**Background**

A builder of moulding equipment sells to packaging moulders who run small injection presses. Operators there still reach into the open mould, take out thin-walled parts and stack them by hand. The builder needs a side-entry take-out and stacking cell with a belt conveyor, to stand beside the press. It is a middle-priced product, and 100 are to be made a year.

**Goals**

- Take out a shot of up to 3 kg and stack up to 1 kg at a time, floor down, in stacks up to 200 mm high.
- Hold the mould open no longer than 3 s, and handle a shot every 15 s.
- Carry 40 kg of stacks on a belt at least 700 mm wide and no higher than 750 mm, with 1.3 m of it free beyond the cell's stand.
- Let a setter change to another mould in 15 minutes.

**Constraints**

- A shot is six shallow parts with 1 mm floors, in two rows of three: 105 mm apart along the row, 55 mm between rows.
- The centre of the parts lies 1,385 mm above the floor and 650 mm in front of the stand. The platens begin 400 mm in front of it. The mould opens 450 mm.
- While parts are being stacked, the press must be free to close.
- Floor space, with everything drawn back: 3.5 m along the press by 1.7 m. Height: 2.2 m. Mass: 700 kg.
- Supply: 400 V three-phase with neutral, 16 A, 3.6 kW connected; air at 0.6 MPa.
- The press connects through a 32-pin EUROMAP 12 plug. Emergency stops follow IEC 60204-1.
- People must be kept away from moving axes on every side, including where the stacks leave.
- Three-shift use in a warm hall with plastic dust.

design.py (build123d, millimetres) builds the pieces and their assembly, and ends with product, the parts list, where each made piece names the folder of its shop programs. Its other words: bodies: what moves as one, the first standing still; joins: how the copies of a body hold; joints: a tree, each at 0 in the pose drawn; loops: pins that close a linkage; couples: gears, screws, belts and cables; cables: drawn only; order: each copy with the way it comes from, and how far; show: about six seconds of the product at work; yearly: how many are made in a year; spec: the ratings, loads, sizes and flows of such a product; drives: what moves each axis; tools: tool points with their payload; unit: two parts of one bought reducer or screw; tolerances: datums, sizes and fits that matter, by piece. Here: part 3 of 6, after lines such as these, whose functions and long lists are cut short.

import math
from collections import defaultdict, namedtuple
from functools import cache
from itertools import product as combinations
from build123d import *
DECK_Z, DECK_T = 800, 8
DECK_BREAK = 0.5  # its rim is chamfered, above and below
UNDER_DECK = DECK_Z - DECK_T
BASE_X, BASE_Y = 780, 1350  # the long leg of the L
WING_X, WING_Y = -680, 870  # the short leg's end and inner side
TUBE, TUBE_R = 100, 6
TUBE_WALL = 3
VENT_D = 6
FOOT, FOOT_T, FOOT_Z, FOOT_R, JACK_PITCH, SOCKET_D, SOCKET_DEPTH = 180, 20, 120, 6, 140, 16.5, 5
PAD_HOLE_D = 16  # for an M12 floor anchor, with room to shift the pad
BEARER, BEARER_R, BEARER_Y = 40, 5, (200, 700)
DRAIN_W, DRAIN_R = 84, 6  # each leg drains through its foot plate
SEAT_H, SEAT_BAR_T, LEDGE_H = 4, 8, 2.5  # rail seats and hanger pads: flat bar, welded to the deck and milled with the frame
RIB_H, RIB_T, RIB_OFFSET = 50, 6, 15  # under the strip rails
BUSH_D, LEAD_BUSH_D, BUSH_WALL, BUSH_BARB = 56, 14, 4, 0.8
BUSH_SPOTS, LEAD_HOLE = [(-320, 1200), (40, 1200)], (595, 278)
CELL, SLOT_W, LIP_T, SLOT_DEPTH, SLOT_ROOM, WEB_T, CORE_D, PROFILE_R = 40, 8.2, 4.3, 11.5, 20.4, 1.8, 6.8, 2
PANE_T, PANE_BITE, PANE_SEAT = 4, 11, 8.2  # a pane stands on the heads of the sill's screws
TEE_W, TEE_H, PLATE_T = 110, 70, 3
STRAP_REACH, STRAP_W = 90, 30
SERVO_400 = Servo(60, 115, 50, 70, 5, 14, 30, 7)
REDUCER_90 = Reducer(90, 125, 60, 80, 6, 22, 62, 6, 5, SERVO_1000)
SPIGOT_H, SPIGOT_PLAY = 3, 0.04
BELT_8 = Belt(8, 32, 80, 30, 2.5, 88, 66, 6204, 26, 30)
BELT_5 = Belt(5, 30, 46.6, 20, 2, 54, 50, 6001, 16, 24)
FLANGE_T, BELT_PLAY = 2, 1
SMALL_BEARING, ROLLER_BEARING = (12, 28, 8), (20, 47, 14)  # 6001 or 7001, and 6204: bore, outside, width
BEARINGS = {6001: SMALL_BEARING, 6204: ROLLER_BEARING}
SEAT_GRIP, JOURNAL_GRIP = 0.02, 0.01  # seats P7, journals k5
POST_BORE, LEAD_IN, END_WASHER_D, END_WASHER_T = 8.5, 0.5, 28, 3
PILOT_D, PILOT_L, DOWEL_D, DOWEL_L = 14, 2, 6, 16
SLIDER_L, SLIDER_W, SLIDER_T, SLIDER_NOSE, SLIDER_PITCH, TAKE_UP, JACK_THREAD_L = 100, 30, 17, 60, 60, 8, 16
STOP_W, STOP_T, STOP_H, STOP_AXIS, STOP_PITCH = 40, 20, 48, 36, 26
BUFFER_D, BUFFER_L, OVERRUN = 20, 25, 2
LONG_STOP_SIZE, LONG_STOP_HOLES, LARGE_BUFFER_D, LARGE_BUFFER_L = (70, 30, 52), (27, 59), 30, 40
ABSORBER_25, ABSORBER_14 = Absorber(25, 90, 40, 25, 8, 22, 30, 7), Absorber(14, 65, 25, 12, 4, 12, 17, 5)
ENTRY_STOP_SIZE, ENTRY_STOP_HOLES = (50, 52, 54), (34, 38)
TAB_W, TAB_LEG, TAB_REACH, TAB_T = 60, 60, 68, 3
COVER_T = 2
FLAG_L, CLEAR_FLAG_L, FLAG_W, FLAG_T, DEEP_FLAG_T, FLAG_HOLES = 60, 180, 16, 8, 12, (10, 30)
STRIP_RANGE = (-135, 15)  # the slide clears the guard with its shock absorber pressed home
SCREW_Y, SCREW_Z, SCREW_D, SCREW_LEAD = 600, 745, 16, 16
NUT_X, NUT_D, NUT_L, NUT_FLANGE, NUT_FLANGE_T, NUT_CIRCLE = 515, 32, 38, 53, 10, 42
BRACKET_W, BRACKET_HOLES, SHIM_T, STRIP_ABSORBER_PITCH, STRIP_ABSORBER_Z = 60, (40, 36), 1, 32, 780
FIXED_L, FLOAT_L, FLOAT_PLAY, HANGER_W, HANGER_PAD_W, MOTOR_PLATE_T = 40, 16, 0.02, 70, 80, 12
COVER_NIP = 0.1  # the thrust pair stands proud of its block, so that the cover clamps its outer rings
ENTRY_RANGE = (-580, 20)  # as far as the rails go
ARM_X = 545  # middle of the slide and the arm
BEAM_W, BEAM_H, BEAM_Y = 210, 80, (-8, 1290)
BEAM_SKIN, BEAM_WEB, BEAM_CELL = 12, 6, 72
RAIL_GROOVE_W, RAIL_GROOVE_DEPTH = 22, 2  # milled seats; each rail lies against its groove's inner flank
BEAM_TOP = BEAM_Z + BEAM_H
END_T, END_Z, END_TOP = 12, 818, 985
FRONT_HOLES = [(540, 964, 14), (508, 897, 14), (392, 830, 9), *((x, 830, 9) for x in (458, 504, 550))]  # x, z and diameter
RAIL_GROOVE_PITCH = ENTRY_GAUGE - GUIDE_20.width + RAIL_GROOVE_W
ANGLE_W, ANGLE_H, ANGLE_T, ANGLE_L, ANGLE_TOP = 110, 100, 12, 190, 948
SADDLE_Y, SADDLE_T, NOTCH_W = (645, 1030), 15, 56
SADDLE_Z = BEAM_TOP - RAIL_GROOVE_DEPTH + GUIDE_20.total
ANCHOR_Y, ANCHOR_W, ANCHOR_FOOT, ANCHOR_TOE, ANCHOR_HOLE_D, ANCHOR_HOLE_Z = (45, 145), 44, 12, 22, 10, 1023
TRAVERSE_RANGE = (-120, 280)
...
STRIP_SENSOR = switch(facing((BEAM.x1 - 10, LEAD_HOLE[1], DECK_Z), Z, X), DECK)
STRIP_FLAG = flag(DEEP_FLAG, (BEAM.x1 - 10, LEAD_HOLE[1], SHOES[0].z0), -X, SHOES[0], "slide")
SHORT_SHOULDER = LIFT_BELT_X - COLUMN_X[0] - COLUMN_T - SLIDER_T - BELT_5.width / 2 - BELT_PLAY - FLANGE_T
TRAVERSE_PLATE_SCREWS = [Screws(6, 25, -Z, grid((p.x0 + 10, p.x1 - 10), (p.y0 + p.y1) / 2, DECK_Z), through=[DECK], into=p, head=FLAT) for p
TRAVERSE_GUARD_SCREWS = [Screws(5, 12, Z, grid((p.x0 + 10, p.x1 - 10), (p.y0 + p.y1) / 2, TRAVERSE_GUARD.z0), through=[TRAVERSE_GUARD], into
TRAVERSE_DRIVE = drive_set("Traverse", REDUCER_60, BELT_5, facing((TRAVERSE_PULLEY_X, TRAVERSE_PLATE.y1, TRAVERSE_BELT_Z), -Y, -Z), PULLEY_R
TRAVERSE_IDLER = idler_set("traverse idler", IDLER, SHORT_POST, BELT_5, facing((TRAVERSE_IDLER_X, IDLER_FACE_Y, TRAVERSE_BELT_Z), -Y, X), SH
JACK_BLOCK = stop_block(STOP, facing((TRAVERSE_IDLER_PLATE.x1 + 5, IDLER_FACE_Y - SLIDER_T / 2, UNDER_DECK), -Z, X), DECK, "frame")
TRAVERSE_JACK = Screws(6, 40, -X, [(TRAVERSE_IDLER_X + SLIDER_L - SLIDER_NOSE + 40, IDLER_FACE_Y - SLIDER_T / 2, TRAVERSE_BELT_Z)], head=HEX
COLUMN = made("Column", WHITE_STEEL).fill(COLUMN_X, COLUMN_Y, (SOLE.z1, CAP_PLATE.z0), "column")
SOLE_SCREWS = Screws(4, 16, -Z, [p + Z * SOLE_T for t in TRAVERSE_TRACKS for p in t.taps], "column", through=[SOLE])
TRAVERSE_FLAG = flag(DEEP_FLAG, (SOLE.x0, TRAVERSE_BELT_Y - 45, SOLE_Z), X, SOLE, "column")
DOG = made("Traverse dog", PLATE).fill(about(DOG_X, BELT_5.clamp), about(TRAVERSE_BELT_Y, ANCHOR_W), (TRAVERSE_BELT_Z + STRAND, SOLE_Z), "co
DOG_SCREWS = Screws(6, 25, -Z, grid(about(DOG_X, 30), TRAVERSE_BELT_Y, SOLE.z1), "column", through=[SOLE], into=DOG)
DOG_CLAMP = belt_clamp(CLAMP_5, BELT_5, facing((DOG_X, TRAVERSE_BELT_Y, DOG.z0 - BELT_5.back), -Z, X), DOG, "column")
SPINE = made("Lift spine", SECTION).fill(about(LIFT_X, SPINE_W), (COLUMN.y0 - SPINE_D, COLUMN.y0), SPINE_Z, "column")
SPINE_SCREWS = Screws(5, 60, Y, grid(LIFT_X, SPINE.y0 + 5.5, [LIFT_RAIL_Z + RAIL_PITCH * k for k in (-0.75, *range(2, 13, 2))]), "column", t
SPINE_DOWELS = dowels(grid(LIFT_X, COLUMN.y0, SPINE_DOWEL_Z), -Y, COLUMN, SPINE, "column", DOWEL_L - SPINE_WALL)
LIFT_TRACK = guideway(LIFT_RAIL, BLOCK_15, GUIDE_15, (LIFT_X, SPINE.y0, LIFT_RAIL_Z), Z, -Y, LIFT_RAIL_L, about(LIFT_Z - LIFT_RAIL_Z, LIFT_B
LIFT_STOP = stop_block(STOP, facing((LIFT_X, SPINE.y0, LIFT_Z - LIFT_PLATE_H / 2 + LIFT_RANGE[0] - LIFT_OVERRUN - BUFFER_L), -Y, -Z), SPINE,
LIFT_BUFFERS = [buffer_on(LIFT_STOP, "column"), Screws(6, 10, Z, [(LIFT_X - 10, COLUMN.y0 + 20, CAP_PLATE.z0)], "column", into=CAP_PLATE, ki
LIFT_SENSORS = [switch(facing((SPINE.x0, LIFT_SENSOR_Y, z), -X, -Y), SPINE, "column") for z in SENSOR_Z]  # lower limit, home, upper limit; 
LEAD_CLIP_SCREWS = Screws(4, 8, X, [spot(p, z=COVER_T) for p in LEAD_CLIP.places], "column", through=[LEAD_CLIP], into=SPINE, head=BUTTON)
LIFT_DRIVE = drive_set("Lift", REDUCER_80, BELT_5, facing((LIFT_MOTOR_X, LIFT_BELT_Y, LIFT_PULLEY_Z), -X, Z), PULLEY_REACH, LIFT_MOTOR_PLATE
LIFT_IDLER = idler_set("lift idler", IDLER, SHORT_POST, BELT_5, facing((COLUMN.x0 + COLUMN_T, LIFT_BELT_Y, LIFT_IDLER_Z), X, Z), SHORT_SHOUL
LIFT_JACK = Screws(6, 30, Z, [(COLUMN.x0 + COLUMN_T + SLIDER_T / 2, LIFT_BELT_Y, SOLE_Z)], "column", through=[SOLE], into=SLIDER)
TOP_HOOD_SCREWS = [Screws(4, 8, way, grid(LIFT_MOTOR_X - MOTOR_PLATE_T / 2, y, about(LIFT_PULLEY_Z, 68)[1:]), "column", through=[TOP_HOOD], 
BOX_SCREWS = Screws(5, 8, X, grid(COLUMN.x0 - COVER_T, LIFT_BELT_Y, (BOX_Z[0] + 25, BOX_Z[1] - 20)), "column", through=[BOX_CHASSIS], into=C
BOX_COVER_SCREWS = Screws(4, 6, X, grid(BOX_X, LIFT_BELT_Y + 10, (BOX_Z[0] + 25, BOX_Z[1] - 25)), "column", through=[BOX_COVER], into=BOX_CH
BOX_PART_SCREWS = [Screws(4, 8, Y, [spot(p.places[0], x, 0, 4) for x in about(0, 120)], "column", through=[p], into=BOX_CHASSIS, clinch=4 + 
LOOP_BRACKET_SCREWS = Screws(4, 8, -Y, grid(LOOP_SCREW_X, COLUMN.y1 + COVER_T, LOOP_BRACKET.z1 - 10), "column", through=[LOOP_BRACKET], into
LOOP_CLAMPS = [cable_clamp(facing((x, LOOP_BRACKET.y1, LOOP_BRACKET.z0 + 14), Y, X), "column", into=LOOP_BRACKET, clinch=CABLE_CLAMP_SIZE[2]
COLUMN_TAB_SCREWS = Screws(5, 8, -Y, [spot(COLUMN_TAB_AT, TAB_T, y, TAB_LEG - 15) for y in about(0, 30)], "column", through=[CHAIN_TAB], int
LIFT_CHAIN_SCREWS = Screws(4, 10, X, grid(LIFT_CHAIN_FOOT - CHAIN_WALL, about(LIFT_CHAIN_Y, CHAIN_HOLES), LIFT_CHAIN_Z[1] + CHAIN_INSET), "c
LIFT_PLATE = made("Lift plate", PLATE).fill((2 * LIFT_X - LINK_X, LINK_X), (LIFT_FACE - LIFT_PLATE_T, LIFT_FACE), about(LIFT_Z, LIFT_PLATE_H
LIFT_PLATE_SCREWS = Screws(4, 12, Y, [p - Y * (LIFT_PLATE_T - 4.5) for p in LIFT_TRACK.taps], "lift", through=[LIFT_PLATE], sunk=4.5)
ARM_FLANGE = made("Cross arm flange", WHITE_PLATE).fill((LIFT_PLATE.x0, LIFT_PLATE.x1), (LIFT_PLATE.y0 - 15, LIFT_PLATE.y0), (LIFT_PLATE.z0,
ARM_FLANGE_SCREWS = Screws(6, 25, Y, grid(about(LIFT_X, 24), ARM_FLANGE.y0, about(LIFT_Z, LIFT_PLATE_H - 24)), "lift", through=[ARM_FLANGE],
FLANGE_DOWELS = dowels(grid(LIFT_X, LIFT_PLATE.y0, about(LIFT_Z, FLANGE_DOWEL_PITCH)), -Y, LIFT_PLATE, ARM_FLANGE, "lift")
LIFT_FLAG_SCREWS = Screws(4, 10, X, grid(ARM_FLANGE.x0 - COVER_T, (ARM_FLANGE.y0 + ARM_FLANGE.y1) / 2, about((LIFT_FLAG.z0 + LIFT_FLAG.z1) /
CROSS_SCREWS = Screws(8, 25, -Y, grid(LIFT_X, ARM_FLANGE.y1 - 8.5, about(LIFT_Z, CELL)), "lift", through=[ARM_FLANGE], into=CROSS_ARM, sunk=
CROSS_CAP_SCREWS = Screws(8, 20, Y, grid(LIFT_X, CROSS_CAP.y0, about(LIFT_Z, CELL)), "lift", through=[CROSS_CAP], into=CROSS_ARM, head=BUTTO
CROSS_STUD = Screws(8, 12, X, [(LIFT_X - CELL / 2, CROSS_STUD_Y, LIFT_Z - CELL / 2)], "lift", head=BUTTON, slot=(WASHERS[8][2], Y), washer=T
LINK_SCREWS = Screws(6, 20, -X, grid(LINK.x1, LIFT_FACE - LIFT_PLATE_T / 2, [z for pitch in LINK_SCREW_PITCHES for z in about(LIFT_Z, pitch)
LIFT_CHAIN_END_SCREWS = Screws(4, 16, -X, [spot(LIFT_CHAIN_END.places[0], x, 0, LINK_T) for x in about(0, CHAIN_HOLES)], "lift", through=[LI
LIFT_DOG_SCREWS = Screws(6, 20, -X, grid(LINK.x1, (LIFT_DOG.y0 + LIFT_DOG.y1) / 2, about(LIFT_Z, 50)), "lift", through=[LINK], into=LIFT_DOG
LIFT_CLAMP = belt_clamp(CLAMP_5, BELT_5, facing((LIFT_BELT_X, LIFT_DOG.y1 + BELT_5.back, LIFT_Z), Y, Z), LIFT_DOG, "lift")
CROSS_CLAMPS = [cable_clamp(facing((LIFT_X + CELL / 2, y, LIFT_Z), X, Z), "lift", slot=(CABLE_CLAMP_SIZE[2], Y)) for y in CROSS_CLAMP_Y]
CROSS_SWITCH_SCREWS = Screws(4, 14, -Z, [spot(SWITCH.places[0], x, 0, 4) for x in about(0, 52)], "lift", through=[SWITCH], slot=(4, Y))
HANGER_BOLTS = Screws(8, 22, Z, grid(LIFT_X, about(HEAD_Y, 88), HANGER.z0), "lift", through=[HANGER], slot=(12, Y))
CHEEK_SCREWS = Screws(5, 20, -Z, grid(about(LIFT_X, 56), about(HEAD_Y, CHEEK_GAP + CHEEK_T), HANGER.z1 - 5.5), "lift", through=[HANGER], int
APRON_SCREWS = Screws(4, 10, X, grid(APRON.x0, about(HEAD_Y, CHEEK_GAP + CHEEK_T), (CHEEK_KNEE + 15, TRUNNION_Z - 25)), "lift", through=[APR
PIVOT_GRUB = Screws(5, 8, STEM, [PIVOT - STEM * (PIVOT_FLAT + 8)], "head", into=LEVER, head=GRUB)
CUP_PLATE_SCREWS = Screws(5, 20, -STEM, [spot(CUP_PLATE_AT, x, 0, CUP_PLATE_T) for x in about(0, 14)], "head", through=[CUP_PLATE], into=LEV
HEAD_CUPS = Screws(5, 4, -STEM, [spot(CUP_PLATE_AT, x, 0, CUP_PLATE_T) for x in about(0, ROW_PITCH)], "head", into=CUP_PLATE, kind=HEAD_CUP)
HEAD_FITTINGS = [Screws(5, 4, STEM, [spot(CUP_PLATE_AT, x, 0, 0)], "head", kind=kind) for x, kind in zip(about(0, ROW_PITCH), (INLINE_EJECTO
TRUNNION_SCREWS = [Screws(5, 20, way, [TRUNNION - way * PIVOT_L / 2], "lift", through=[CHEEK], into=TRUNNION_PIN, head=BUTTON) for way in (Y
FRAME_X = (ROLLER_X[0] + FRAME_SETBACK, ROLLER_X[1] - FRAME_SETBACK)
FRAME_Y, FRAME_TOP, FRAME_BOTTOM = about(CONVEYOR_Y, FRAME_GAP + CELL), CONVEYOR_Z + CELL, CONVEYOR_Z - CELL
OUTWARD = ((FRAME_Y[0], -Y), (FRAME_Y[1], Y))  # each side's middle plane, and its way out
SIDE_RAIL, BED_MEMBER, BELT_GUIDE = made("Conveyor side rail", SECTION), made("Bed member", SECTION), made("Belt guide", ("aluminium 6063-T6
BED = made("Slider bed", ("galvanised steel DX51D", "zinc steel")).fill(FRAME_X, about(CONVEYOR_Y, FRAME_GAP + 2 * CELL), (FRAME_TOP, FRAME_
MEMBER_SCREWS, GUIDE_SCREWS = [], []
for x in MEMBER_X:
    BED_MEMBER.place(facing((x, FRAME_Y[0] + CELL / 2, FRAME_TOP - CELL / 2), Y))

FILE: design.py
for k, (y, out) in enumerate(OUTWARD):
    SIDE_RAIL.place(facing((FRAME_X[k], y, CONVEYOR_Z), -out.cross(Z), -out))
    BELT_GUIDE.place(facing((GUIDE_X[1 - k], y - out.Y * CELL / 2, BED.z1), out.cross(Z), out))
    MEMBER_SCREWS.append(Screws(8, 45, -out, grid(MEMBER_X, y + out.Y * (CELL / 2 - SLOT_DEPTH), FRAME_TOP - CELL / 2), through=[SIDE_RAIL], into=BED_MEMBER, sunk=SLOT_DEPTH))
    GUIDE_SCREWS.append(Screws(6, 14, -Z, grid([GUIDE_X[0] + 80 + n * (GUIDE_X[1] - GUIDE_X[0] - 160) / 3 for n in range(4)], y, BED.z1 + GUIDE_T), through=[BELT_GUIDE, BED], head=BUTTON, slot=(BED_T + GUIDE_T, X)))
NOSE, DRIVE_NOSE = made("Roller end plate", WHITE_PLATE), made("Motor end plate", WHITE_PLATE)
ROLLER, STUB, DRIVE_STUB = made("Roller tube", ZINC_STEEL), made("Roller stub", ZINC_STEEL), made("Drive stub", ZINC_STEEL)
HOUSING, TENSION_BLOCK, NUT_6 = made("Roller bearing housing", PLATE), made("Tension block", PLATE), standard("Nut M6", "ISO4032 M6")
RollerEnd = namedtuple("RollerEnd", "stub housing rings plate housing_screws plate_screws block block_screws jack nut out inward")
MOTOR_TURN = Rot(0, 0, -90)  # the gear motor hangs down, clear of its plate's screws
STUB_REACH = FRAME_GAP / 2 + CELL - ROLLER_L / 2  # from the tube's end to the end plate
ROLLER_ENDS = []
for x, inward, body in ((ROLLER_X[0], X, "tail roller"), (ROLLER_X[1], -X, "drive roller")):
    tube = ROLLER.place(facing((x, CONVEYOR_Y - ROLLER_L / 2, CONVEYOR_Z), Y), body)
    for y, out in OUTWARD:
        face, driven = facing((x, y + out.Y * CELL / 2, CONVEYOR_Z), out, inward), body == "drive roller" and out.Y > 0
        plate = DRIVE_NOSE if driven else NOSE
        stub, housing = (DRIVE_STUB if driven else STUB).place(face * Pos(0, 0, -STUB_REACH) * MOTOR_TURN, body), HOUSING.place(face * Pos(0, 0, -HOUSING_L))
        rings = bearing(6204, face * Pos(0, 0, -HOUSING_L), "frame", body)
        join("press", tube, stub), join("press", rings[0], housing), join("press", rings[1], stub)
        block = face * Pos(NOSE_L + NOSE_TAKE_UP, 0, 0)
        ROLLER_ENDS.append(RollerEnd(
            stub, housing, rings, plate.place(face),
            Screws(5, 20, -out, ring(face, HOUSING_CIRCLE, NOSE_T, 3, 60), through=[plate], into=HOUSING, head=FLAT),
            Screws(8, 22, -out, [spot(face, *p) for p in grid(NOSE_SCREWS, about(0, CELL), NOSE_T)], head=BUTTON, slot=(NOSE_T, X)),
            TENSION_BLOCK.place(block), Screws(6, 25, -out, [spot(block, 10, v, 16) for v in about(0, CELL)], through=[TENSION_BLOCK], slot=(16, X)),
            Screws(6, 60, -inward, [spot(face, NOSE_L + 60, 0, 7)], into=TENSION_BLOCK, head=HEX), NUT_6.place(facing(spot(block, 20, 0, 7), inward, Z)), out, inward))
BAND = bought("Conveyor belt", "PVC conveyor belt 800 x 2, endless", "#3fa35f plastic", "PVC", 8900)
BAND.place(facing((ROLLER_X[0], CONVEYOR_Y, CONVEYOR_Z), Y, X))
GEAR_MOTOR_AT = DRIVE_NOSE.places[0] * Pos(0, 0, NOSE_T) * MOTOR_TURN
GEARED = "hollow-shaft worm gear motor 200 W 230 V, 30:1"
GEAR_MOTOR, GEAR_OUTPUT = bought("Conveyor motor", GEARED, "grey paint", "aluminium", 5200), bought("Conveyor motor output", GEARED, "steel", "steel", 300)
GEAR_MOTOR.place(GEAR_MOTOR_AT), GEAR_OUTPUT.place(GEAR_MOTOR_AT, "drive roller")
GEAR_MOTOR_SCREWS = Screws(6, 100, -Y, [spot(GEAR_MOTOR_AT, *p) for p in grid(about(0, GEARBOX_PITCH - 12), about(0, GEARBOX_PITCH - 12), GEARBOX)], through=[GEAR_MOTOR], into=DRIVE_NOSE)
KEY = bought("Key", "parallel key DIN 6885 A 6 x 6 x 50", "steel", "steel", 13)
KEY.place(GEAR_MOTOR_AT * facing((ROLLER_BEARING[0] / 2 - 3.5, 0, GEARBOX / 2), X, Z), "drive roller")
SHAFT_END_SCREW = Screws(8, 20, -Y, [spot(GEAR_MOTOR_AT, z=GEARBOX + STUB_PROUD + END_WASHER_T)], "drive roller", into=DRIVE_STUB)
SHAFT_END_SCREW.washers = [END_WASHER.place(GEAR_MOTOR_AT * Pos(0, 0, GEARBOX + STUB_PROUD), "drive roller")]
CONTROL_PLATE = made("Control box plate", PLATE).fill(about(CONTROL_X, CONTROL_SIZE[0] + 30), (BED.y1, BED.y1 + PLATE_T), (FRAME_TOP - 35, FRAME_TOP + 65))
CONTROL_PLATE_SCREWS = Screws(6, 12, -Y, grid(about(CONTROL_X, 80), CONTROL_PLATE.y1, FRAME_TOP - CELL / 2), through=[CONTROL_PLATE], slot=(PLATE_T, X))
CONTROL = bought("Belt speed control", "motor speed controller 230 V 200 W with knob and run input", "#d9d9dc plastic", "ABS", 400)
CONTROL.place(facing((CONTROL_X, CONTROL_PLATE.y1, FRAME_TOP + 55), Y, -X))
CONTROL_SCREWS = Screws(4, 10, -Y, [spot(CONTROL.places[0], x, 0, 4) for x in about(0, CONTROL_SIZE[0] + 14)], through=[CONTROL], into=CONTROL_PLATE, clinch=4 + PLATE_T)
BELT_STOP = STOP_BUTTON.place(facing((BELT_STOP_X, BED.y1, CONVEYOR_Z - CELL / 2), Y, -X))  # at the unloading end
BELT_STOP_SCREWS = Screws(5, 14, -Y, [spot(STOP_BUTTON.places[1], x, 0, 4) for x in about(0, 90)], slot=(4, X))
# Stand: telescopic legs, with a height screw in each trestle
UPPER_LEG, SLEEVE_LEG, LEG_BRACKET, PLUG = made("Upper leg", SECTION), made("Leg sleeve", SECTION), made("Leg bracket", ("mild steel S235", "#c4a070 zinc steel")), made("Castor plug", PLATE)
UPPER_MEMBER, LOWER_MEMBER, BRACE = made("Upper cross member", SECTION), made("Lower cross member", SECTION), made("Long brace", SECTION)
GUSSET = bought("Corner bracket", "die-cast corner bracket 40 x 40", "aluminium", "aluminium", 45)
CASTOR_SET = "swivel castor 75 mm with brake, M12 stem"
CASTOR, WHEEL = bought("Castor fork", CASTOR_SET, "zinc steel", "steel", 300, threads=stud(12, -CASTOR_STEM)), bought("Castor wheel", CASTOR_SET, "#e4e0b8 plastic", "PA6", 110)

HEIGHT_ROD = Piece("Height screw", {"bought": f"ROD M{HEIGHT_ROD_D}x{ROD_Z[1] - ROD_Z[0]}", "finish": "blackened steel"})
GUSSET_T, LOWER_MEMBER_Z = 6, SLEEVE_Z[1] - CELL
Gusset = namedtuple("Gusset", "name wall member along away")
StandLeg = namedtuple("StandLeg", "sleeve plug plug_bolts castor leg lock member_screw bracket bracket_bolts hang_screws gussets out")


def gusset(corner, along, away):
    """A corner bracket between a sleeve and the member that runs `along` from it, on that member's side `away`."""
    name = GUSSET.place(facing(corner, away, along))
    return Gusset(name, Screws(8, 16, -along, [corner + along * GUSSET_T + away * 26], through=[GUSSET], into=SLEEVE_LEG, head=BUTTON),
                  Screws(8, 16, -away, [corner + away * GUSSET_T + along * 26], through=[GUSSET], head=BUTTON, slot=(GUSSET_T, along)), along, away)


STAND_LEGS, ROD_NUTS = [], []
for x, inward in zip(LEG_X, (X, -X)):
    UPPER_MEMBER.place(facing((x, FRAME_Y[0] + CELL / 2, UPPER_MEMBER_Z), Y)), LOWER_MEMBER.place(facing((x, FRAME_Y[0] + SLEEVE / 2, LOWER_MEMBER_Z), Y))
    HEIGHT_ROD.place(Pos(x, CONVEYOR_Y, ROD_Z[1]))
    ROD_NUTS.append([standard("Nut M12", "ISO4032 M12").place(facing((x, CONVEYOR_Y, z + way.Z * h), way)) for z, h in ((UPPER_MEMBER_Z, CELL / 2), (LOWER_MEMBER_Z, CELL)) for way in (Z, -Z)])
    for y, out in OUTWARD:
        foot = Vector(x, y, SLEEVE_Z[0])
        castor = facing(foot, Z, Vector(-math.cos(math.radians(15)), -math.sin(math.radians(15)), 0))
        STAND_LEGS.append(StandLeg(
            SLEEVE_LEG.place(facing(foot, Z, inward)), PLUG.place(Pos(foot)),
            [Screws(8, 22, -way, [foot + way * SLEEVE / 2 + way.cross(Z) * 12 + Z * 14], through=[SLEEVE_LEG], into=PLUG, head=HEX) for way in (X, -X)],
            (CASTOR.place(castor), WHEEL.place(castor * facing((CASTOR_TRAIL, 0, CASTOR_D / 2 - SLEEVE_Z[0]), Y))),
            UPPER_LEG.place(facing((x, y, LEG_Z[0]), Z, out)),
            Screws(8, 22, -inward, [(x + inward.X * SLEEVE / 2, y, SLEEVE_Z[1] - 25)], through=[SLEEVE_LEG], slot=((SLEEVE - CELL) / 2, Z)),
            Screws(8, 45, -out, [(x, y + out.Y * (CELL / 2 - SLOT_DEPTH), UPPER_MEMBER_Z)], through=[UPPER_LEG], into=UPPER_MEMBER, sunk=SLOT_DEPTH),
            LEG_BRACKET.place(facing((x, y + out.Y * CELL / 2, FRAME_BOTTOM), Z, out)),
            Screws(8, 14, -out, grid(x, y + out.Y * (CELL / 2 + SADDLE_PLATE_T), (LEG_LOCK_Z, LEG_PIVOT_Z)), head=HEX, slot=(SADDLE_PLATE_T, Z)),
            Screws(8, 14, Z, grid(about(x, 90), y, FRAME_BOTTOM - SADDLE_PLATE_T), through=[LEG_BRACKET], slot=(SADDLE_PLATE_T, X)),
            [gusset(Vector(x, y - out.Y * SLEEVE / 2, LOWER_MEMBER_Z - CELL), -out, -Z)]
            + [gusset(Vector(x + inward.X * SLEEVE / 2, y, BRACE_Z + way.Z * CELL / 2), inward, way) for way in (Z, -Z)], out))
for y in FRAME_Y:
    BRACE.place(facing((LEG_X[0] + SLEEVE / 2, y, BRACE_Z), X))

# ================================================================ Cabinet
SHELL = made("Cabinet shell", WHITE_SHEET).fill(CABINET_X, (CABINET_Y[0] + COVER_T, CABINET_Y[1] - COVER_T), CABINET_Z)
PLUG_WALL, FAN_WALL = (made(n, WHITE_SHEET).fill(CABINET_X, (y, y + COVER_T), CABINET_Z) for n, y in (("Cabinet plug wall", CABINET_Y[0]), ("Cabinet fan wall", SHELL.y1)))
join("weld", SHELL.names[0], PLUG_WALL.names[0], FAN_WALL.names[0])  # TIG corner seams
SHELL_SCREWS = Screws(6, 14, -Z, grid((SHELL.x0 + 45, SHELL.x0 + 130), BEARER_Y, SHELL.z0 + SHELL_T), through=[SHELL], into=BEARER_TUBE, rivet=SHELL_T)
DOOR = made("Cabinet cover", WHITE_SHEET).fill((SHELL.x0 - COVER_T, SHELL.x0), CABINET_Y, (SHELL.z0 + 1, SHELL.z1))
DOOR_SPOTS = grid(DOOR.x0, about(sum(CABINET_Y) / 2, 620), (SHELL.z0 + 14, SHELL.z1 - 14))
DOOR_SCREWS = Screws(4, 8, X, DOOR_SPOTS, through=[DOOR], into=SHELL, head=BUTTON, clinch=COVER_T + SHELL_T)
HANDLE = bought("Cover handle", "pull handle 64 mm, M4", "black plastic", "PA6", 16)
HANDLE.place(facing((DOOR.x0, CABINET_Y[0] + 62, 420), -X, Y))
HANDLE_SCREWS = Screws(4, 10, -X, [spot(HANDLE.places[0], x, 0, -COVER_T) for x in about(0, 64)], through=[DOOR], into=HANDLE)
CHASSIS_X = SHELL.x1 - SHELL_T - CHASSIS_GAP - CHASSIS_T
CHASSIS = made("Cabinet chassis", ("aluminium 5052-H32", "aluminium")).fill((CHASSIS_X, CHASSIS_X + CHASSIS_T), (SHELL.y0 + 20, SHELL.y1 - 12), (SHELL.z0 + SHELL_LIP + 3, SHELL.z1 - SHELL_LIP - 3))
CHASSIS_SPOTS = grid(CHASSIS_X, (CHASSIS.y0 + 9, CHASSIS.y1 - 9), (CHASSIS.z0 + 9, CHASSIS.z1 - 9))
CHASSIS_SCREWS = Screws(5, 10, X, CHASSIS_SPOTS, through=[CHASSIS])
CHASSIS_STANDOFF = standard("Chassis stand-off", "STANDOFF M5x12")
for p in CHASSIS_SPOTS:
    join("press", CHASSIS_STANDOFF.place(facing((SHELL.x1, p.Y, p.Z), -X)), SHELL.names[0])
# Switchgear. Each unit: wide, high, deep
UNITS, UNIT_SCREWS = {}, []
for name, sold_as, finish, grams, size, ys in (
        ("Motion controller", "motion controller, six axes, 24 V 15 W, 32 inputs and 16 outputs", "dark grey paint", 900, (130, 150, 60), [230]),
        ("Entry drive", "servo drive 1000 W 230 V, 18 A peak, safe torque off, dynamic brake", "black plastic", 2000, (85, 150, 180), [365]),
        ("Lift drive", "servo drive 400 W 230 V, 8 A peak, safe torque off, dynamic brake, brake output", "black plastic", 900, (45, 150, 150), [455]),
        ("Small drive", "servo drive 400 W 230 V, 8 A peak, safe torque off, dynamic brake", "black plastic", 900, (45, 150, 150), [525, 585]),
        ("Braking resistor", "braking resistor 40 ohm 200 W, aluminium housed", "aluminium", 450, (40, 150, 40), [660]),
        ("Mains filter", "mains filter 400 V 16 A, three phases and neutral", "zinc steel", 800, (50, 150, 85), [730])):
    unit = bought(name, sold_as, finish, "aluminium", grams)
    UNITS[name] = size
    for y in ys:
        unit.place(facing((CHASSIS_X, y, DRIVE_ROW_Z), -X, -Y))
    UNIT_SCREWS.append(Screws(4, 8, X, [spot(p, 0, v, 3) for p in unit.places for v in about(0, size[1] + 14)], through=[unit], into=CHASSIS, clinch=3 + CHASSIS_T))
DIN_RAIL = bought("Top-hat rail", "top-hat rail EN 60715, 35 x 7.5", "zinc steel", "steel", 150)
DIN_RAIL.place(facing((CHASSIS_X, sum(DIN_Y) / 2, DIN_ROW_Z), -X, -Y))
DIN_SCREWS = Screws(4, 6, X, grid(CHASSIS_X - 1, (DIN_Y[0] + 15, sum(DIN_Y) / 2, DIN_Y[1] - 15), DIN_ROW_Z), through=[DIN_RAIL], into=CHASSIS, head=BUTTON, clinch=1 + CHASSIS_T)
MODULES = {}
for name, sold_as, finish, grams, size, ys in (
        ("Power supply", "power supply 230 V to 24 V 5 A", "aluminium", 600, (40, 125, 113), [360]),
        ("Safety relay", "configurable safety relay 24 V: six two-channel inputs, instant and delayed outputs, dry contacts", "yellow plastic", 330, (45, 99, 112), [408]),
        ("Contactor", "contactor 400 V 18 A, 24 V coil with suppressor", "dark grey plastic", 350, (45, 77, 90), [458, 506]),
        ("Circuit breaker", "circuit breaker, four poles, C 16 A", "white plastic", 440, (72, 85, 70), [570]),
        ("Residual-current breaker", "residual-current breaker, four poles, 25 A 30 mA, type B", "white plastic", 400, (72, 85, 70), [645]),
        ("Terminal row", "terminal blocks 4 mm2, twelve ways with earth", "grey plastic", 160, (75, 56, 45), [722])):
    module = bought(name, sold_as, finish, "PC", grams)
    MODULES[name] = size
    for y in ys:
        join("snap", module.place(facing((CHASSIS_X, y, DIN_ROW_Z), -X, -Y)), DIN_RAIL.names[0])
BOARD = made("Output board", ("FR4", "green"))
BOARD_AT = facing((CHASSIS_X + CHASSIS_T - STANDOFF_H, BOARD_Y, DIN_ROW_Z), -X, -Y)
BOARD.place(BOARD_AT)
BOARD_HOLES = grid(about(0, BOARD_SIZE[0] - 2 * BOARD_INSET), about(0, BOARD_SIZE[1] - 2 * BOARD_INSET), 0)
BOARD_STANDOFF = standard("Board stand-off", f"STANDOFF M3x{STANDOFF_H}")
for p in BOARD_HOLES:
    join("press", BOARD_STANDOFF.place(BOARD_AT * Pos(p - Z * STANDOFF_H)), CHASSIS.names[0])
BOARD_SCREWS = Screws(3, 6, X, [spot(BOARD_AT, p.X, p.Y, BOARD_T) for p in BOARD_HOLES])
# Earth studs on the chassis, the base, the conveyor, the shell and the cover, where paint and anodising are masked
EARTH_LUG = bought("Earth lug", "ring lug M6 for 2.5 mm2, serrated", "zinc steel", "copper", 3)
for at, out, barrel in (((CHASSIS_X, CHASSIS.y1 - 30, LANE_Z - 40), -X, Z), ((SHELL.x0 - 60, BEARER_Y[1], SHELL.z0), Z, Y), ((CONTROL_X, CONTROL_PLATE.y1, FRAME_TOP - CELL / 2), Y, -Z),
                        ((SHELL.x0 + 70, sum(BEARER_Y) / 2, SHELL.z0 + SHELL_T), Z, Y), ((DOOR.x1, BEARER_Y[1], LANE_Z + 30), X, -Z)):
    EARTH_LUG.place(facing(at, out, barrel))
CHASSIS_EARTH, BASE_EARTH, CONVEYOR_EARTH, SHELL_EARTH, DOOR_EARTH = (Screws(6, length, -way_of(lug), [spot(lug, z=EARTH_LUG_T)], **held) for lug, length, held in zip(
    EARTH_LUG.places, (12, 14, 14, 10, 10),
    ({"through": [CHASSIS]}, {"into": BEARER_TUBE, "rivet": EARTH_LUG_T}, {"through": [CONTROL_PLATE], "slot": (EARTH_LUG_T + PLATE_T, X)}, {"through": [SHELL]}, {"through": [DOOR]})))
EARTH_NUTS = [NUT_6.place(EARTH_LUG.places[k] * facing((0, 0, -t), -Z)) for k, t in ((0, CHASSIS_T), (3, SHELL_T), (4, COVER_T))]
# Fittings in the end walls: the cut-out's diameter, and the pitch of two screws
FITTINGS, FITTING_SCREWS = {}, []
for name, sold_as, finish, grams, cut, pitch, x, z, wall_piece in (
        ("Isolator", "rotary isolator 400 V 25 A, four poles, with an earth terminal", "black plastic", 110, 34, 46, 515, 562, PLUG_WALL),
        ("Pendant socket", "round socket for the hand pendant with its stop and enabling switch, 19 pins", "black plastic", 45, 26, 38, 552, 515, PLUG_WALL),
        ("Cabinet fan", "filter fan 120 mm, blowing inward, 80 m3/h behind its filter mat, 24 V 5 W, with finger guard", "black plastic", 250, 114, 130, 540, 590, FAN_WALL)):
    fitting, out = bought(name, sold_as, finish, "PA6", grams), -Y if wall_piece is PLUG_WALL else Y
    fitting.place(facing((x, CABINET_Y[out.Y > 0], z), out, X))
    FITTINGS[name] = cut, pitch, wall_piece
    FITTING_SCREWS.append(Screws(4, 8, -out, [spot(fitting.places[0], v, 0, 4) for v in about(0, pitch)], through=[fitting], into=wall_piece, clinch=4 + COVER_T))
PRESS_SOCKET = bought("Press socket", "press interface socket EUROMAP 12, Han 32 A in a bulkhead housing", "dark grey paint", "aluminium", 200)
PRESS_SOCKET.place(facing((HAN_SPOT[0], CABINET_Y[0], HAN_SPOT[1]), -Y, X))
PRESS_SOCKET_SCREWS = Screws(4, 8, Y, [spot(PRESS_SOCKET.places[0], *p) for p in grid(about(0, HAN_HOLES[0]), about(0, HAN_HOLES[1]), 4)], through=[PRESS_SOCKET], into=PLUG_WALL, clinch=4 + COVER_T)
GLAND = bought("Cable gland", "cable gland M20 x 1.5", "black plastic", "PA6", 10, threads=stud(GLAND_D, 10, 1.5))
GLAND_NUT = bought("Gland nut", "gland lock nut M20 x 1.5", "grey plastic", "PA6", 2, threads=[{"male": False, "d": GLAND_D, "pitch": 1.5, "from": [0, 0, 0], "to": [0, 0, 6]}])
GLAND_SPOTS = [Vector(x, CABINET_Y[0], z) for x, z in ((590, 570), (630, 626), (630, 588), (630, 550))]
for p in GLAND_SPOTS:
    GLAND.place(facing(p, -Y)), GLAND_NUT.place(facing(p + Y * COVER_T, Y))
LOOM_SPOT = Vector(500, SHELL.y1 + COVER_T, 420)
LOOM_BUSH = bought("Loom bush", "rubber cable bush 56 mm for 2 mm sheet", "black rubber", "rubber", 10)
join("snap", LOOM_BUSH.place(facing(LOOM_SPOT, Y)), FAN_WALL.names[0])

# ================================================================ Shock absorbers at both ends of the entry, the traverse and the strip axis
ENTRY_STOP, TRAVERSE_STOP = (made(n, ("aluminium 6061-T6", "black anodised aluminium")) for n in ("Entry stop", "Traverse stop"))
ENTRY_ABSORBER, TRAVERSE_ABSORBER = absorber("Entry shock absorber", ABSORBER_25, 400, 300), absorber("Traverse shock absorber", ABSORBER_14, 65, 70)
ENTRY_STOP_AT = facing((ARM_X, SADDLE.y1 + ENTRY_RANGE[1] + OVERRUN + ABSORBER_25.reach, BEAM_TOP), Z, Y)
ENTRY_STOP.place(ENTRY_STOP_AT, "slide")
ENTRY_STOP_SEATS = grid(about(ENTRY_STOP_SIZE[0] / 2, ENTRY_STOP_HOLES[0]), about(0, ENTRY_STOP_HOLES[1]), ENTRY_STOP_SIZE[2])
ENTRY_STOP_SCREWS = Screws(6, 65, -Z, [spot(ENTRY_STOP_AT, *p) for p in ENTRY_STOP_SEATS], "slide", through=[ENTRY_STOP], into=BEAM)
ENTRY_ABSORBERS = [absorber_in(host, where, ENTRY_ABSORBER, ABSORBER_25, "slide") for host, where in ((ANCHOR, facing((ARM_X, ANCHOR_Y[1], BEAM_TOP), Z, -Y)), (ENTRY_STOP, ENTRY_STOP_AT))]
TRAVERSE_STOPS = [stop_block(TRAVERSE_STOP, facing((x + travel + way.X * (OVERRUN + ABSORBER_14.reach), TRAVERSE_BELT_Y - 45, DECK_Z), Z, way), DECK, "frame")
                  for x, travel, way in zip(SOLE_X, TRAVERSE_RANGE, (-X, X))]
TRAVERSE_ABSORBERS = [absorber_in(TRAVERSE_STOP, s.where, TRAVERSE_ABSORBER, ABSORBER_14, "frame") for s in TRAVERSE_STOPS]
STRIP_ABSORBER = absorber("Strip shock absorber", ABSORBER_14, 65, 70)  # the two lie side by side in the nut bracket, and meet the screw's hangers
STRIP_ABSORBERS = [absorber_in(NUT_BRACKET, facing((x, y, STRIP_ABSORBER_Z - STOP_AXIS), Z, way), STRIP_ABSORBER, ABSORBER_14, "slide")
                   for x, y, way in zip((NUT_BRACKET.x0, NUT_BRACKET.x1), about(SCREW_Y, STRIP_ABSORBER_PITCH), (X, -X))]

# ================================================================ Dowelled pairs
# Each pair is screwed together and trued, drilled and reamed through both pieces, and marked; it then goes through coating, and stays a pair
REAMED_PAIRS = [(COLUMN, SPINE), (NEAR_SIDE, YOKE), (SADDLE, NEAR_SIDE), (SADDLE, FAR_SIDE), (LIFT_PLATE, ARM_FLANGE)]


# ================================================================ Holes and sections that many pieces share
def span_in(box, at, way):
    """How far along the line from `at` it enters and leaves a box; None if it passes by."""
    enter, leave = -math.inf, math.inf
    for low, high, p, v in zip(box.min, box.max, at, way):
        if abs(v) > 1e-6:
            a, b = sorted(((low - p) / v, (high - p) / v))
            enter, leave = max(enter, a), min(leave, b)
        elif not low < p < high:
            return None
    return enter, leave


def tapped(at, way, d, depth, wall=math.inf):
    """A tapped hole; it goes through where the drill would leave less than 1 mm of the wall."""
    blind = depth + 2 * PITCH[d] + DRILL_POINT * d + 1 < wall
    return Bore("tap", Vector(at), way, d, depth if blind else wall + 2 * PITCH[d], wall)


def plain(at, way, d, depth, kind="clear"):
    return Bore(kind, Vector(at), way, d, depth, depth)


def local_bores(piece, spots, way, d, depth):
    return [plain(spot(piece.places[0].inverse(), *p), way, d, depth) for p in spots]


def walls_along(blank, at, way, span):
    """Where the line from `at` runs in metal."""
    metal = blank.intersect(Edge.make_line(at + way * (span[0] - 1), at + way * (span[1] + 1)))
    return sorted(sorted((Vector(v) - at).dot(way) for v in e.vertices()) for e in (metal.edges() if metal else []))


def dowel_bores(piece, blank):
    """The reamed holes for its dowels; they go through a wall that is no thicker than a dowel is long."""
    for _, spots, way in (s for s in DOWEL_SETS if s[0] is piece):
        inverse = piece.places[0].inverse()
        for at, inward in ((spot(inverse, *p), way_of(inverse, way)) for p in spots):
            wall = round(walls_along(blank, at, inward, (0, 2 * DOWEL_L))[0][1], 3)
            yield Bore("ream", at, inward, DOWEL_D, wall if wall <= DOWEL_L else DOWEL_L / 2 + 2, wall)

def screw_bores(piece, blank):
    """The clearance holes, counterbores, countersinks and threads that its screws ask of a piece."""
    box = blank.bounding_box()
    for screws, where in combinations([s for s in SCREW_SETS if piece in s.through or piece is s.into], piece.places):
        d, length, way = screws.d, screws.length, way_of(where.inverse(), screws.way)
        for at in (spot(where.inverse(), *seat) for seat in screws.seats):
            span = span_in(box, at, way)
            if not span or span[0] > length - 0.01 or span[1] < 0.01:
                continue
            if piece is screws.into:
                walls = walls_along(blank, at, way, span)
                start, end = ([w for w in walls if w[0] < length - 0.01] or [span])[-1]
                if screws.insert_hole:
                    yield plain(at + way * start, way, screws.insert_hole, end - start)
                    continue
                bore = tapped(at + way * start, way, d, math.ceil(length - start + 1.5 * PITCH[d] - 0.01), end - start)
                yield bore if walls else bore._replace(kind="core")
                continue
            start = max(span[0], 0)
            yield plain(at + way * start, way, CLEARANCE[d], min(span[1], length + 2) - start)
            if piece is screws.through[0] and screws.sunk:
                across = HEADS[screws.head][d][0]
                yield plain(at - way * screws.sunk, way, across + (0.5 if across > 10 else 1), screws.sunk, "sunk")
            elif piece is screws.through[0] and screws.head == FLAT:
                across = HEADS[FLAT][d][0]
                yield plain(at, way, across, across / 2, "sink")


def bore_solid(bore):
    """The room that the tools leave: a tapped hole has its core drilled two pitches deeper."""
    r, outline = bore.d / 2, None
    if bore.kind == "tap":
        core, floor = r - PITCH[bore.d] / 2, bore.depth + 2 * PITCH[bore.d]
        outline = [(r, 0), (r, bore.depth), (core, bore.depth), (core, floor), (0, floor + 2 * core * DRILL_POINT)]
    elif bore.kind == "dimple" or bore.kind == "ream" and bore.depth < bore.wall:
        outline = [(r, 0), (r, bore.depth), (0, bore.depth + bore.d * DRILL_POINT)]
    elif bore.kind == "sink":
        outline = [(r, 0), (0, r)]
    if outline is None:
        return Solid.make_cylinder(r, bore.depth, Plane(bore.at, z_dir=bore.way))
    section = Face(Wire.make_polygon([(0, 0, 0), *((x, 0, z) for x, z in outline)]))
    return Plane(bore.at, z_dir=bore.way).location * Solid.revolve(section, 360, Axis.Z)


def drill(builder, piece, *more):
    """Drills and taps the part being built for its screws and dowels, and for `more` holes."""
    piece.blank, bores = builder.part, {}
    for bore in sorted([*screw_bores(piece, builder.part), *dowel_bores(piece, builder.part), *more], key=lambda b: b.depth):
        far = bore.at + bore.way * min(bore.wall, 1e4)
        key = lambda at, way: (bore.kind, bore.d, *(round(v, 2) + 0 for v in (*at, *way)))
        if not (bore.kind in ("tap", "clear") and bore.depth >= bore.wall and key(far, -bore.way) in bores):
            bores[key(bore.at, bore.way)] = bore
    piece.holes = list(bores.values())
    for kinds in (("clear", "tap", "core", "ream"), ("sunk", "sink", "dimple")):
        if tools := [bore_solid(b) for b in piece.holes if b.kind in kinds]:
            add(tools, mode=Mode.SUBTRACT)


def block(piece, *more):
    """A plain block or plate that fills its box, with its holes."""
    with BuildPart() as part:
        Box(*piece.size, align=CORNER)
        drill(part, piece, *more)
    return part.part


def turned(outline, piece=None, *more):
    """A round piece from its outline of (radius, z)."""
    with BuildPart() as part:
        with BuildSketch(Plane.XZ):
            Polygon(*outline, align=None)
        revolve(axis=Axis.Z)
        if piece:
            drill(part, piece, *more)
    return part.part


def bush_outline(bore, outside, length, lead=LEAD_IN):
    r = outside / 2
    return [(bore / 2, 0), (r - lead, 0), (r, lead), (r, length - lead), (r - lead, length), (bore / 2, length)]


def folded(points, t, r):
    """The section of a sheet t thick whose left face runs through the points, with bends of inside radius r."""
    points = [Vector(p) for p in points]
    ways = [(b - a).normalized() for a, b in zip(points, points[1:])]
    rights = [w.cross(Z) for w in ways]
    other = [p + (a + b) * t / (1 + a.dot(b)) for p, a, b in zip(points, [rights[0], *rights], [*rights, rights[-1]])]
    with BuildSketch() as section:
        Polygon(*[(p.X, p.Y) for p in other + points[::-1]], align=None)
        for p, q, a, b in zip(points[1:], other[1:], ways, ways[1:]):
            for corner, radius in zip((p, q), (r, r + t) if a.cross(b).Z > 0 else (r + t, r)):
                fillet(section.vertices().sort_by_distance(corner)[0], radius)
    return section.sketch


@cache
def slotted_section(cells):
    half, lip, floor, web = CELL / 2, CELL / 2 - LIP_T, CELL / 2 - SLOT_DEPTH, round(WEB_T / math.sqrt(2), 2)
    side = [(SLOT_W / 2, half), (SLOT_W / 2, lip), (SLOT_ROOM / 2, lip), (SLOT_ROOM / 2, SLOT_ROOM / 2 + web), (floor - web, floor)]
    hollow = half - SLOT_ROOM / 2 - 2 * WEB_T
    with BuildSketch() as section:
        RectangleRounded(CELL, cells * CELL, PROFILE_R)
        for y, turns in ((0, (0, 90, 180, 270)),) if cells == 1 else ((half, (0, 90, 270)), (-half, (90, 180, 270))):
            with Locations((0, y)):
                Circle(CORE_D / 2, mode=Mode.SUBTRACT)
                for turn in turns:
                    Polygon(*side[::-1], *[(-u, v) for u, v in side], align=None, rotation=turn, mode=Mode.SUBTRACT)
        with GridLocations(CELL - 2 * WEB_T - hollow, cells * CELL - 2 * WEB_T - hollow, 2, 2):
            Rectangle(hollow, hollow, mode=Mode.SUBTRACT)
        if cells == 2:
            quarter = [(half - WEB_T, hollow + WEB_T), (CELL / 2 - web - hollow - WEB_T, hollow + WEB_T), (floor - web, SLOT_DEPTH)]
            top = quarter + [(-u, v) for u, v in quarter[::-1]]
            Polygon(*top, *[(-u, -v) for u, v in top], align=None, mode=Mode.SUBTRACT)
    return section.sketch


def slotted(piece, length, cells=1, *more):
    with BuildPart() as part:
        extrude(slotted_section(cells), length)
        drill(part, piece, *more)
    return part.part


def square_tube(piece, length, size=TUBE, radius=TUBE_R):
    with BuildPart() as part:
        with BuildSketch():
            RectangleRounded(size, size, radius)
            RectangleRounded(size - 2 * TUBE_WALL, size - 2 * TUBE_WALL, radius - TUBE_WALL, mode=Mode.SUBTRACT)
        extrude(amount=length)
        drill(part, piece, plain((-size / 2, 0, 30), X, VENT_D, TUBE_WALL))
    return part.part


def angle_bar(piece, corner, legs, t):
    """Aluminium angle along y, with its heel at `corner` (x, z) and its legs reaching `legs` from there."""
    (x, z), (u, v) = corner, (math.copysign(t, leg) for leg in legs)
    with BuildSketch(Plane.XZ) as section:
        Polygon((x, z), (x + legs[0], z), (x + legs[0], z + v), (x + u, z + v), (x + u, z + legs[1]), (x, z + legs[1]), align=None)
    return extrude(section.sketch, piece.size[1], dir=Y, mode=Mode.PRIVATE)


def seat_bore(plane, d, depth):
    """A bore below this plane, with its lead-in."""
    section = Face(Wire.make_polygon([(0, 0, 0), (d / 2 + LEAD_IN, 0, 0), (d / 2, 0, -LEAD_IN), (d / 2, 0, -depth), (0, 0, -depth)]))
    return plane.location * Solid.revolve(section, 360, Axis.Z)


def bearing_seat(plane):
    return seat_bore(plane, SMALL_BEARING[1] - SEAT_GRIP, SMALL_BEARING[2])


# ================================================================ Base and guard
def make_deck():
    with BuildPart() as part:
        with BuildSketch(DECK.datum(Plane.XY.offset(UNDER_DECK))) as plan:
            Polygon((0, 0), (BASE_X, 0), (BASE_X, BASE_Y), (WING_X, BASE_Y), (WING_X, WING_Y), (0, WING_Y), align=None)
            fillet(plan.vertices(), PROFILE_R)
            with Locations(*BUSH_SPOTS):
                Circle(BUSH_D / 2, mode=Mode.SUBTRACT)
            for piece, travel in ((NUT_BRACKET, STRIP_RANGE), (DOG, TRAVERSE_RANGE)):  # slots for the two drives
                with Locations(((piece.x0 + piece.x1 + sum(travel)) / 2, (piece.y0 + piece.y1) / 2)):
                    RectangleRounded(piece.size[0] + travel[1] - travel[0] + 2 * (OVERRUN + ABSORBER_14.stroke + 1), piece.size[1] + 4, 4, mode=Mode.SUBTRACT)
        extrude(amount=DECK_T)
        drill(part, DECK, *local_bores(DECK, [(*LEAD_HOLE, DECK_Z)], -Z, LEAD_BUSH_D, DECK_T))
        chamfer([e for k in (0, -1) for e in part.faces().sort_by(Axis.Z)[k].outer_wire().edges()], DECK_BREAK)
    return part.part


def make_base_leg():
    return square_tube(LEG, LEG_H)


def make_base_rail(length):
    return square_tube(BASE_RAILS[length], length)


def make_cabinet_bearer():
    return square_tube(BEARER_TUBE, BASE_X - 2 * TUBE, BEARER, BEARER_R)


def make_deck_rib():
    with BuildPart() as part:
        Box(BASE_X - 2 * TUBE, RIB_T, RIB_H, align=(Align.MIN, Align.CENTER, Align.MAX))
        drill(part, RIB)
    return part.part

def make_rail_seat(piece, guide):
    """The rail stands on its middle, against the ledge."""
    length, width, height = piece.size
    ledge = (width + guide.width) / 2
    with BuildPart() as part:
        with BuildSketch(Plane.YZ):
            Polygon((0, 0), (width, 0), (width, height), (ledge, height), (ledge, SEAT_H), (0, SEAT_H), align=None)
        extrude(amount=length)
        drill(part, piece)
    return part.part


def make_hanger_pad(piece):
    return block(piece)


def foot_square(piece, *more):
    with BuildPart() as part:
        with BuildSketch():
            RectangleRounded(FOOT, FOOT, FOOT_R)
            if piece is FOOT_PLATE:
                RectangleRounded(DRAIN_W, DRAIN_W, DRAIN_R, mode=Mode.SUBTRACT)
        extrude(amount=FOOT_T)
        drill(part, piece, *more)
    return part.part


def make_foot_plate():
    return foot_square(FOOT_PLATE)


def make_floor_pad():
    return foot_square(PAD, plain((0, 0, FOOT_T), -Z, PAD_HOLE_D, FOOT_T), *[plain(p, -Z, SOCKET_D, SOCKET_DEPTH - 0.5, "dimple") for p in grid(about(0, JACK_PITCH), about(0, JACK_PITCH), FOOT_T)])


def make_end_skirt():
    return block(SKIRT)


def make_wall_post():
    return slotted(WALL_POST, POST_H)


def make_end_post():
    return slotted(END_POST, POST_H)


def make_middle_post():
    return slotted(MID_POST, POST_H - 3 * CELL)


def make_sill(wall):
    return slotted(wall.sill, wall.length - 2 * CELL)


def make_head_rail(wall):
    return slotted(wall.head, wall.length - 2 * CELL, wall.cells)


def make_pane(wall):
    with BuildPart() as part:
        Box(*wall.pane_size, PANE_T, align=CORNER)
        drill(part, wall.pane)
    return part.part


def make_guard_tie():
    return slotted(GUARD_TIE, GUARD_TIE_L)


def make_tee_plate():
    with BuildPart() as part:
        with BuildSketch() as plan:
            with Locations((0, CELL / 2)):
                Rectangle(TEE_W, STRAP_W)
            Rectangle(STRAP_W, TEE_H)
            fillet(plan.vertices(), 4)
        extrude(amount=PLATE_T)
        drill(part, TEE)
    return part.part


def make_corner_strap():
    with BuildPart() as part:
        with BuildSketch():
            SlotCenterToCenter(STRAP_REACH * math.sqrt(2), STRAP_W)
        extrude(amount=PLATE_T)
        drill(part, STRAP)
    return part.part


# ================================================================ Idlers, stops and chain tabs
def make_idler_slider():
    with BuildPart() as part:
        with Locations((SLIDER_L / 2 - SLIDER_NOSE, 0)):
            Box(SLIDER_L, SLIDER_W, SLIDER_T, align=STANDING)
        add(seat_bore(Plane.XY.offset(SLIDER_T), PILOT_D + SPIGOT_PLAY, PILOT_L + 0.5), mode=Mode.SUBTRACT)
        drill(part, SLIDER, tapped((-SLIDER_NOSE, 0, SLIDER_T / 2), X, 6, JACK_THREAD_L))
    return part.part


def idler(piece, belt):
    _, outside, deep = BEARINGS[belt.bearing]
    width, r, seat, lip = belt.width + 2 * (BELT_PLAY + FLANGE_T), belt.outside / 2, (outside - SEAT_GRIP) / 2, outside / 2 - 2
    half = [(lip, deep), (seat, deep), (seat, LEAD_IN), (seat + LEAD_IN, 0), (belt.flange / 2, 0), (belt.flange / 2, FLANGE_T), (r, FLANGE_T)]
    return turned(half + [(u, width - z) for u, z in half[::-1]], piece)


def idler_post(piece, belt, shoulder):
    top, r = shoulder + belt.width + 2 * (BELT_PLAY + FLANGE_T), (BEARINGS[belt.bearing][0] + JOURNAL_GRIP) / 2
    pilot = [(POST_BORE / 2, -PILOT_L), (PILOT_D / 2 - LEAD_IN, -PILOT_L), (PILOT_D / 2, LEAD_IN - PILOT_L), (PILOT_D / 2, 0)]
    return turned([*pilot, (belt.post / 2, 0), (belt.post / 2, shoulder - 2), (belt.ring_seat / 2, shoulder - 2), (belt.ring_seat / 2, shoulder), (r, shoulder),
                   (r, top - LEAD_IN), (r - LEAD_IN, top), (POST_BORE / 2, top)], piece)


def make_idler():
    return idler(IDLER, BELT_5)


def make_entry_idler():
    return idler(ENTRY_IDLER, BELT_8)


def make_short_idler_post():
    return idler_post(SHORT_POST, BELT_5, SHORT_SHOULDER)


def make_long_idler_post():
    return idler_post(LONG_POST, BELT_5, TELESCOPE_SHOULDER)


def make_entry_idler_post():
    return idler_post(ENTRY_POST, BELT_8, ENTRY_SHOULDER)


def take_up_slots(piece, idler_set, depth):
    """Two slots in the piece behind an idler, for its slider's screws."""
    with BuildSketch(piece.datum(Plane(idler_set.where))) as slots:
        with GridLocations(SLIDER_PITCH, 1, 2, 1):
            SlotCenterToCenter(TAKE_UP, CLEARANCE[6])
    return extrude(slots.sketch, depth, both=True, mode=Mode.PRIVATE)


def make_stop_block():
    with BuildPart() as part:
        Box(STOP_T, STOP_W, STOP_H, align=(Align.MIN, Align.CENTER, Align.MIN))
        drill(part, STOP, tapped((0, 0, STOP_AXIS), X, 6, STOP_T, STOP_T))
    return part.part


def make_long_stop():
    with BuildPart() as part:
        Box(*LONG_STOP_SIZE, align=(Align.MIN, Align.CENTER, Align.MIN))
        drill(part, LONG_STOP)
    return part.part


def absorber_block(piece, size):
    with BuildPart() as part:
        Box(*size, align=(Align.MIN, Align.CENTER, Align.MIN))
        drill(part, piece)
    return part.part


def make_entry_stop():
    return absorber_block(ENTRY_STOP, ENTRY_STOP_SIZE)


def make_traverse_stop():
    return absorber_block(TRAVERSE_STOP, (STOP_T, STOP_W, STOP_H))


def switch_flag(piece, length, t=FLAG_T):
    with BuildPart() as part:
        Box(length, FLAG_W, t, align=(Align.MIN, Align.CENTER, Align.MIN))
        drill(part, piece)
    return part.part


def make_home_flag():
    return switch_flag(FLAG, FLAG_L)


def make_deep_home_flag():
    return switch_flag(DEEP_FLAG, FLAG_L, DEEP_FLAG_T)


def make_arm_clear_flag():
    return switch_flag(CLEAR_FLAG, CLEAR_FLAG_L)


def make_chain_tab():
    with BuildPart() as part:
        extrude(Plane.XZ * folded([(TAB_REACH, 0), (0, 0), (0, TAB_LEG)], TAB_T, TAB_T), TAB_W / 2, both=True)
        drill(part, CHAIN_TAB)
    return part.part


# ================================================================ Strip axis and lower slide
def make_near_shoe():
    return block(SHOES[0])


def make_far_shoe():
    return block(SHOES[1])


def screw_hanger(piece, bore, bearings=0):
    face = piece.datum(Plane((piece.x0, SCREW_Y, SCREW_Z), z_dir=-X))
    with BuildPart() as part:
        Box(*piece.size, align=CORNER)
        add(seat_bore(face, bore, piece.size[0]), mode=Mode.SUBTRACT)
        if bearings:
            add(seat_bore(face, SMALL_BEARING[1] + FLOAT_PLAY, bearings * SMALL_BEARING[2] - COVER_NIP), mode=Mode.SUBTRACT)
        drill(part, piece)
    return part.part


def make_fixed_bearing_block():
    return screw_hanger(FIXED_BLOCK, SMALL_BEARING[1] - 4, 2)


def make_bearing_cover():
    with BuildPart() as part:
        Box(*BEARING_COVER.size, align=CORNER)
        with BuildSketch(BEARING_COVER.datum(Plane(SCREW_AXIS).offset(BEARING_COVER.x0))):
            Circle(SMALL_BEARING[1] / 2 - 2)
        extrude(amount=PLATE_T, mode=Mode.SUBTRACT)
        drill(part, BEARING_COVER)
    return part.part


def make_floating_bearing_block():
    return screw_hanger(FLOAT_BLOCK, SMALL_BEARING[1] + FLOAT_PLAY)


def make_strip_motor_plate():
    return screw_hanger(STRIP_PLATE, SERVO_400.spigot + SPIGOT_PLAY)


def make_nut_bracket():
    return screw_hanger(NUT_BRACKET, NUT_D + SPIGOT_PLAY)


def make_nut_shim():
    return block(SHIM)


def slide_section():
    side = (BEAM_W - BEAM_CELL) / 2 - 2 * BEAM_WEB
    with BuildSketch(Plane.XZ) as section:
        with Locations((BEAM_W / 2, BEAM_H / 2)):
            RectangleRounded(BEAM_W, BEAM_H, 1)
            RectangleRounded(BEAM_CELL, BEAM_H - 2 * BEAM_SKIN, 3, mode=Mode.SUBTRACT)
            with GridLocations(BEAM_CELL + 2 * BEAM_WEB + side, 1, 2, 1):
                RectangleRounded(side, BEAM_H - 2 * BEAM_SKIN, 3, mode=Mode.SUBTRACT)
    return section.sketch


def make_lower_slide():
    with BuildPart() as part:
        extrude(slide_section(), BEAM.size[1], dir=Y)
        with Locations(*grid(about(BEAM_W / 2, RAIL_GROOVE_PITCH), 0, BEAM_H)):
            Box(RAIL_GROOVE_W, BEAM.size[1], RAIL_GROOVE_DEPTH, align=(Align.CENTER, Align.MIN, Align.MAX), mode=Mode.SUBTRACT)
        drill(part, BEAM)
    return part.part


def make_front_end_plate():
    p = FRONT_END
    with BuildPart() as part:
        with BuildSketch(p.datum(Plane.XZ.offset(-p.y1))) as face:
            Polygon((p.x0, p.z0), (p.x1, p.z0), (p.x1, p.z1), (BEAM.x0 - 20, p.z1), (BEAM.x0 - 20, ANGLE_TOP), (p.x0, ANGLE_TOP), align=None)
            fillet(face.vertices(), 5)
        extrude(amount=END_T)
        drill(part, p, *[plain((x - p.x0, 0, z - p.z0), Y, d, END_T) for x, z, d in FRONT_HOLES])
    return part.part


def make_rear_end_plate():
    return block(REAR_END)


def make_idler_angle():
    with BuildPart() as part:
        add(angle_bar(IDLER_ANGLE, (ANGLE_W, ANGLE_H), (-ANGLE_W, -ANGLE_H), ANGLE_T))
        add(take_up_slots(IDLER_ANGLE, ENTRY_IDLER_SET, ANGLE_T), mode=Mode.SUBTRACT)
        drill(part, IDLER_ANGLE)
    return part.part


def spigot_bore(piece, drive, reducer):
    return seat_bore(piece.datum(Plane(drive.where.position, z_dir=-drive.out)), reducer.spigot + SPIGOT_PLAY, MOTOR_PLATE_T)


def make_drive_angle():
    with BuildPart() as part:
        add(angle_bar(DRIVE_ANGLE, (ANGLE_W, ANGLE_H), (-ANGLE_W, -ANGLE_H), ANGLE_T))
        add(spigot_bore(DRIVE_ANGLE, ENTRY_DRIVE, REDUCER_90), mode=Mode.SUBTRACT)
        drill(part, DRIVE_ANGLE)
    return part.part


def folded_along_y(piece, points, t, r=None):
    with BuildPart() as part:
        extrude(Plane.XZ * folded(points, t, r or t), piece.size[1], dir=Y)
        drill(part, piece)
    return part.part


def make_pulley_hood():
    width, _, height = HOOD.size
    return folded_along_y(HOOD, [(width, 0), (0, 0), (0, height), (19, height)], COVER_T)


def make_chain_tray():
    width, _, height = TRAY.size
    return folded_along_y(TRAY, [(width, 0), (0, 0), (0, height)], COVER_T)


def make_belt_anchor():
    with BuildPart() as part:
        with BuildSketch(ANCHOR.datum(Plane.YZ.offset(ANCHOR.x0))) as face:
            with Locations((sum(ANCHOR_Y) / 2, ANCHOR.z0)):
                Rectangle(ANCHOR.size[1], ANCHOR_FOOT, align=(Align.CENTER, Align.MIN))
                Rectangle(ANCHOR_Y[1] - ANCHOR_Y[0], ANCHOR.size[2], align=(Align.CENTER, Align.MIN))
            fillet(face.vertices().group_by(Axis.Y)[1].sort_by(Axis.X)[1:3], 8.5)
        extrude(amount=ANCHOR_W)
        drill(part, ANCHOR, plain((0, ANCHOR.size[1] / 2, ANCHOR_HOLE_Z - ANCHOR.z0), X, ANCHOR_HOLE_D, ANCHOR_W))
    return part.part


# ================================================================ Arm
def make_arm_saddle():
    with BuildPart() as part:
        with BuildSketch(SADDLE.datum(Plane.XY.offset(SADDLE_Z))):
            with Locations((ARM_X, sum(SADDLE_Y) / 2)):
                Rectangle(*SADDLE.size[:2])
            with Locations((ARM_X, SADDLE.y0)):
                RectangleRounded(NOTCH_W, 2 * (NOTCH_Y - SADDLE.y0), 8, mode=Mode.SUBTRACT)
            with Locations((ARM_X, (NOTCH_Y + SADDLE.y1) / 2 - 15)):  # lightening window
                RectangleRounded(100, 100, 12, mode=Mode.SUBTRACT)
        extrude(amount=SADDLE_T)
        drill(part, SADDLE)
    return part.part
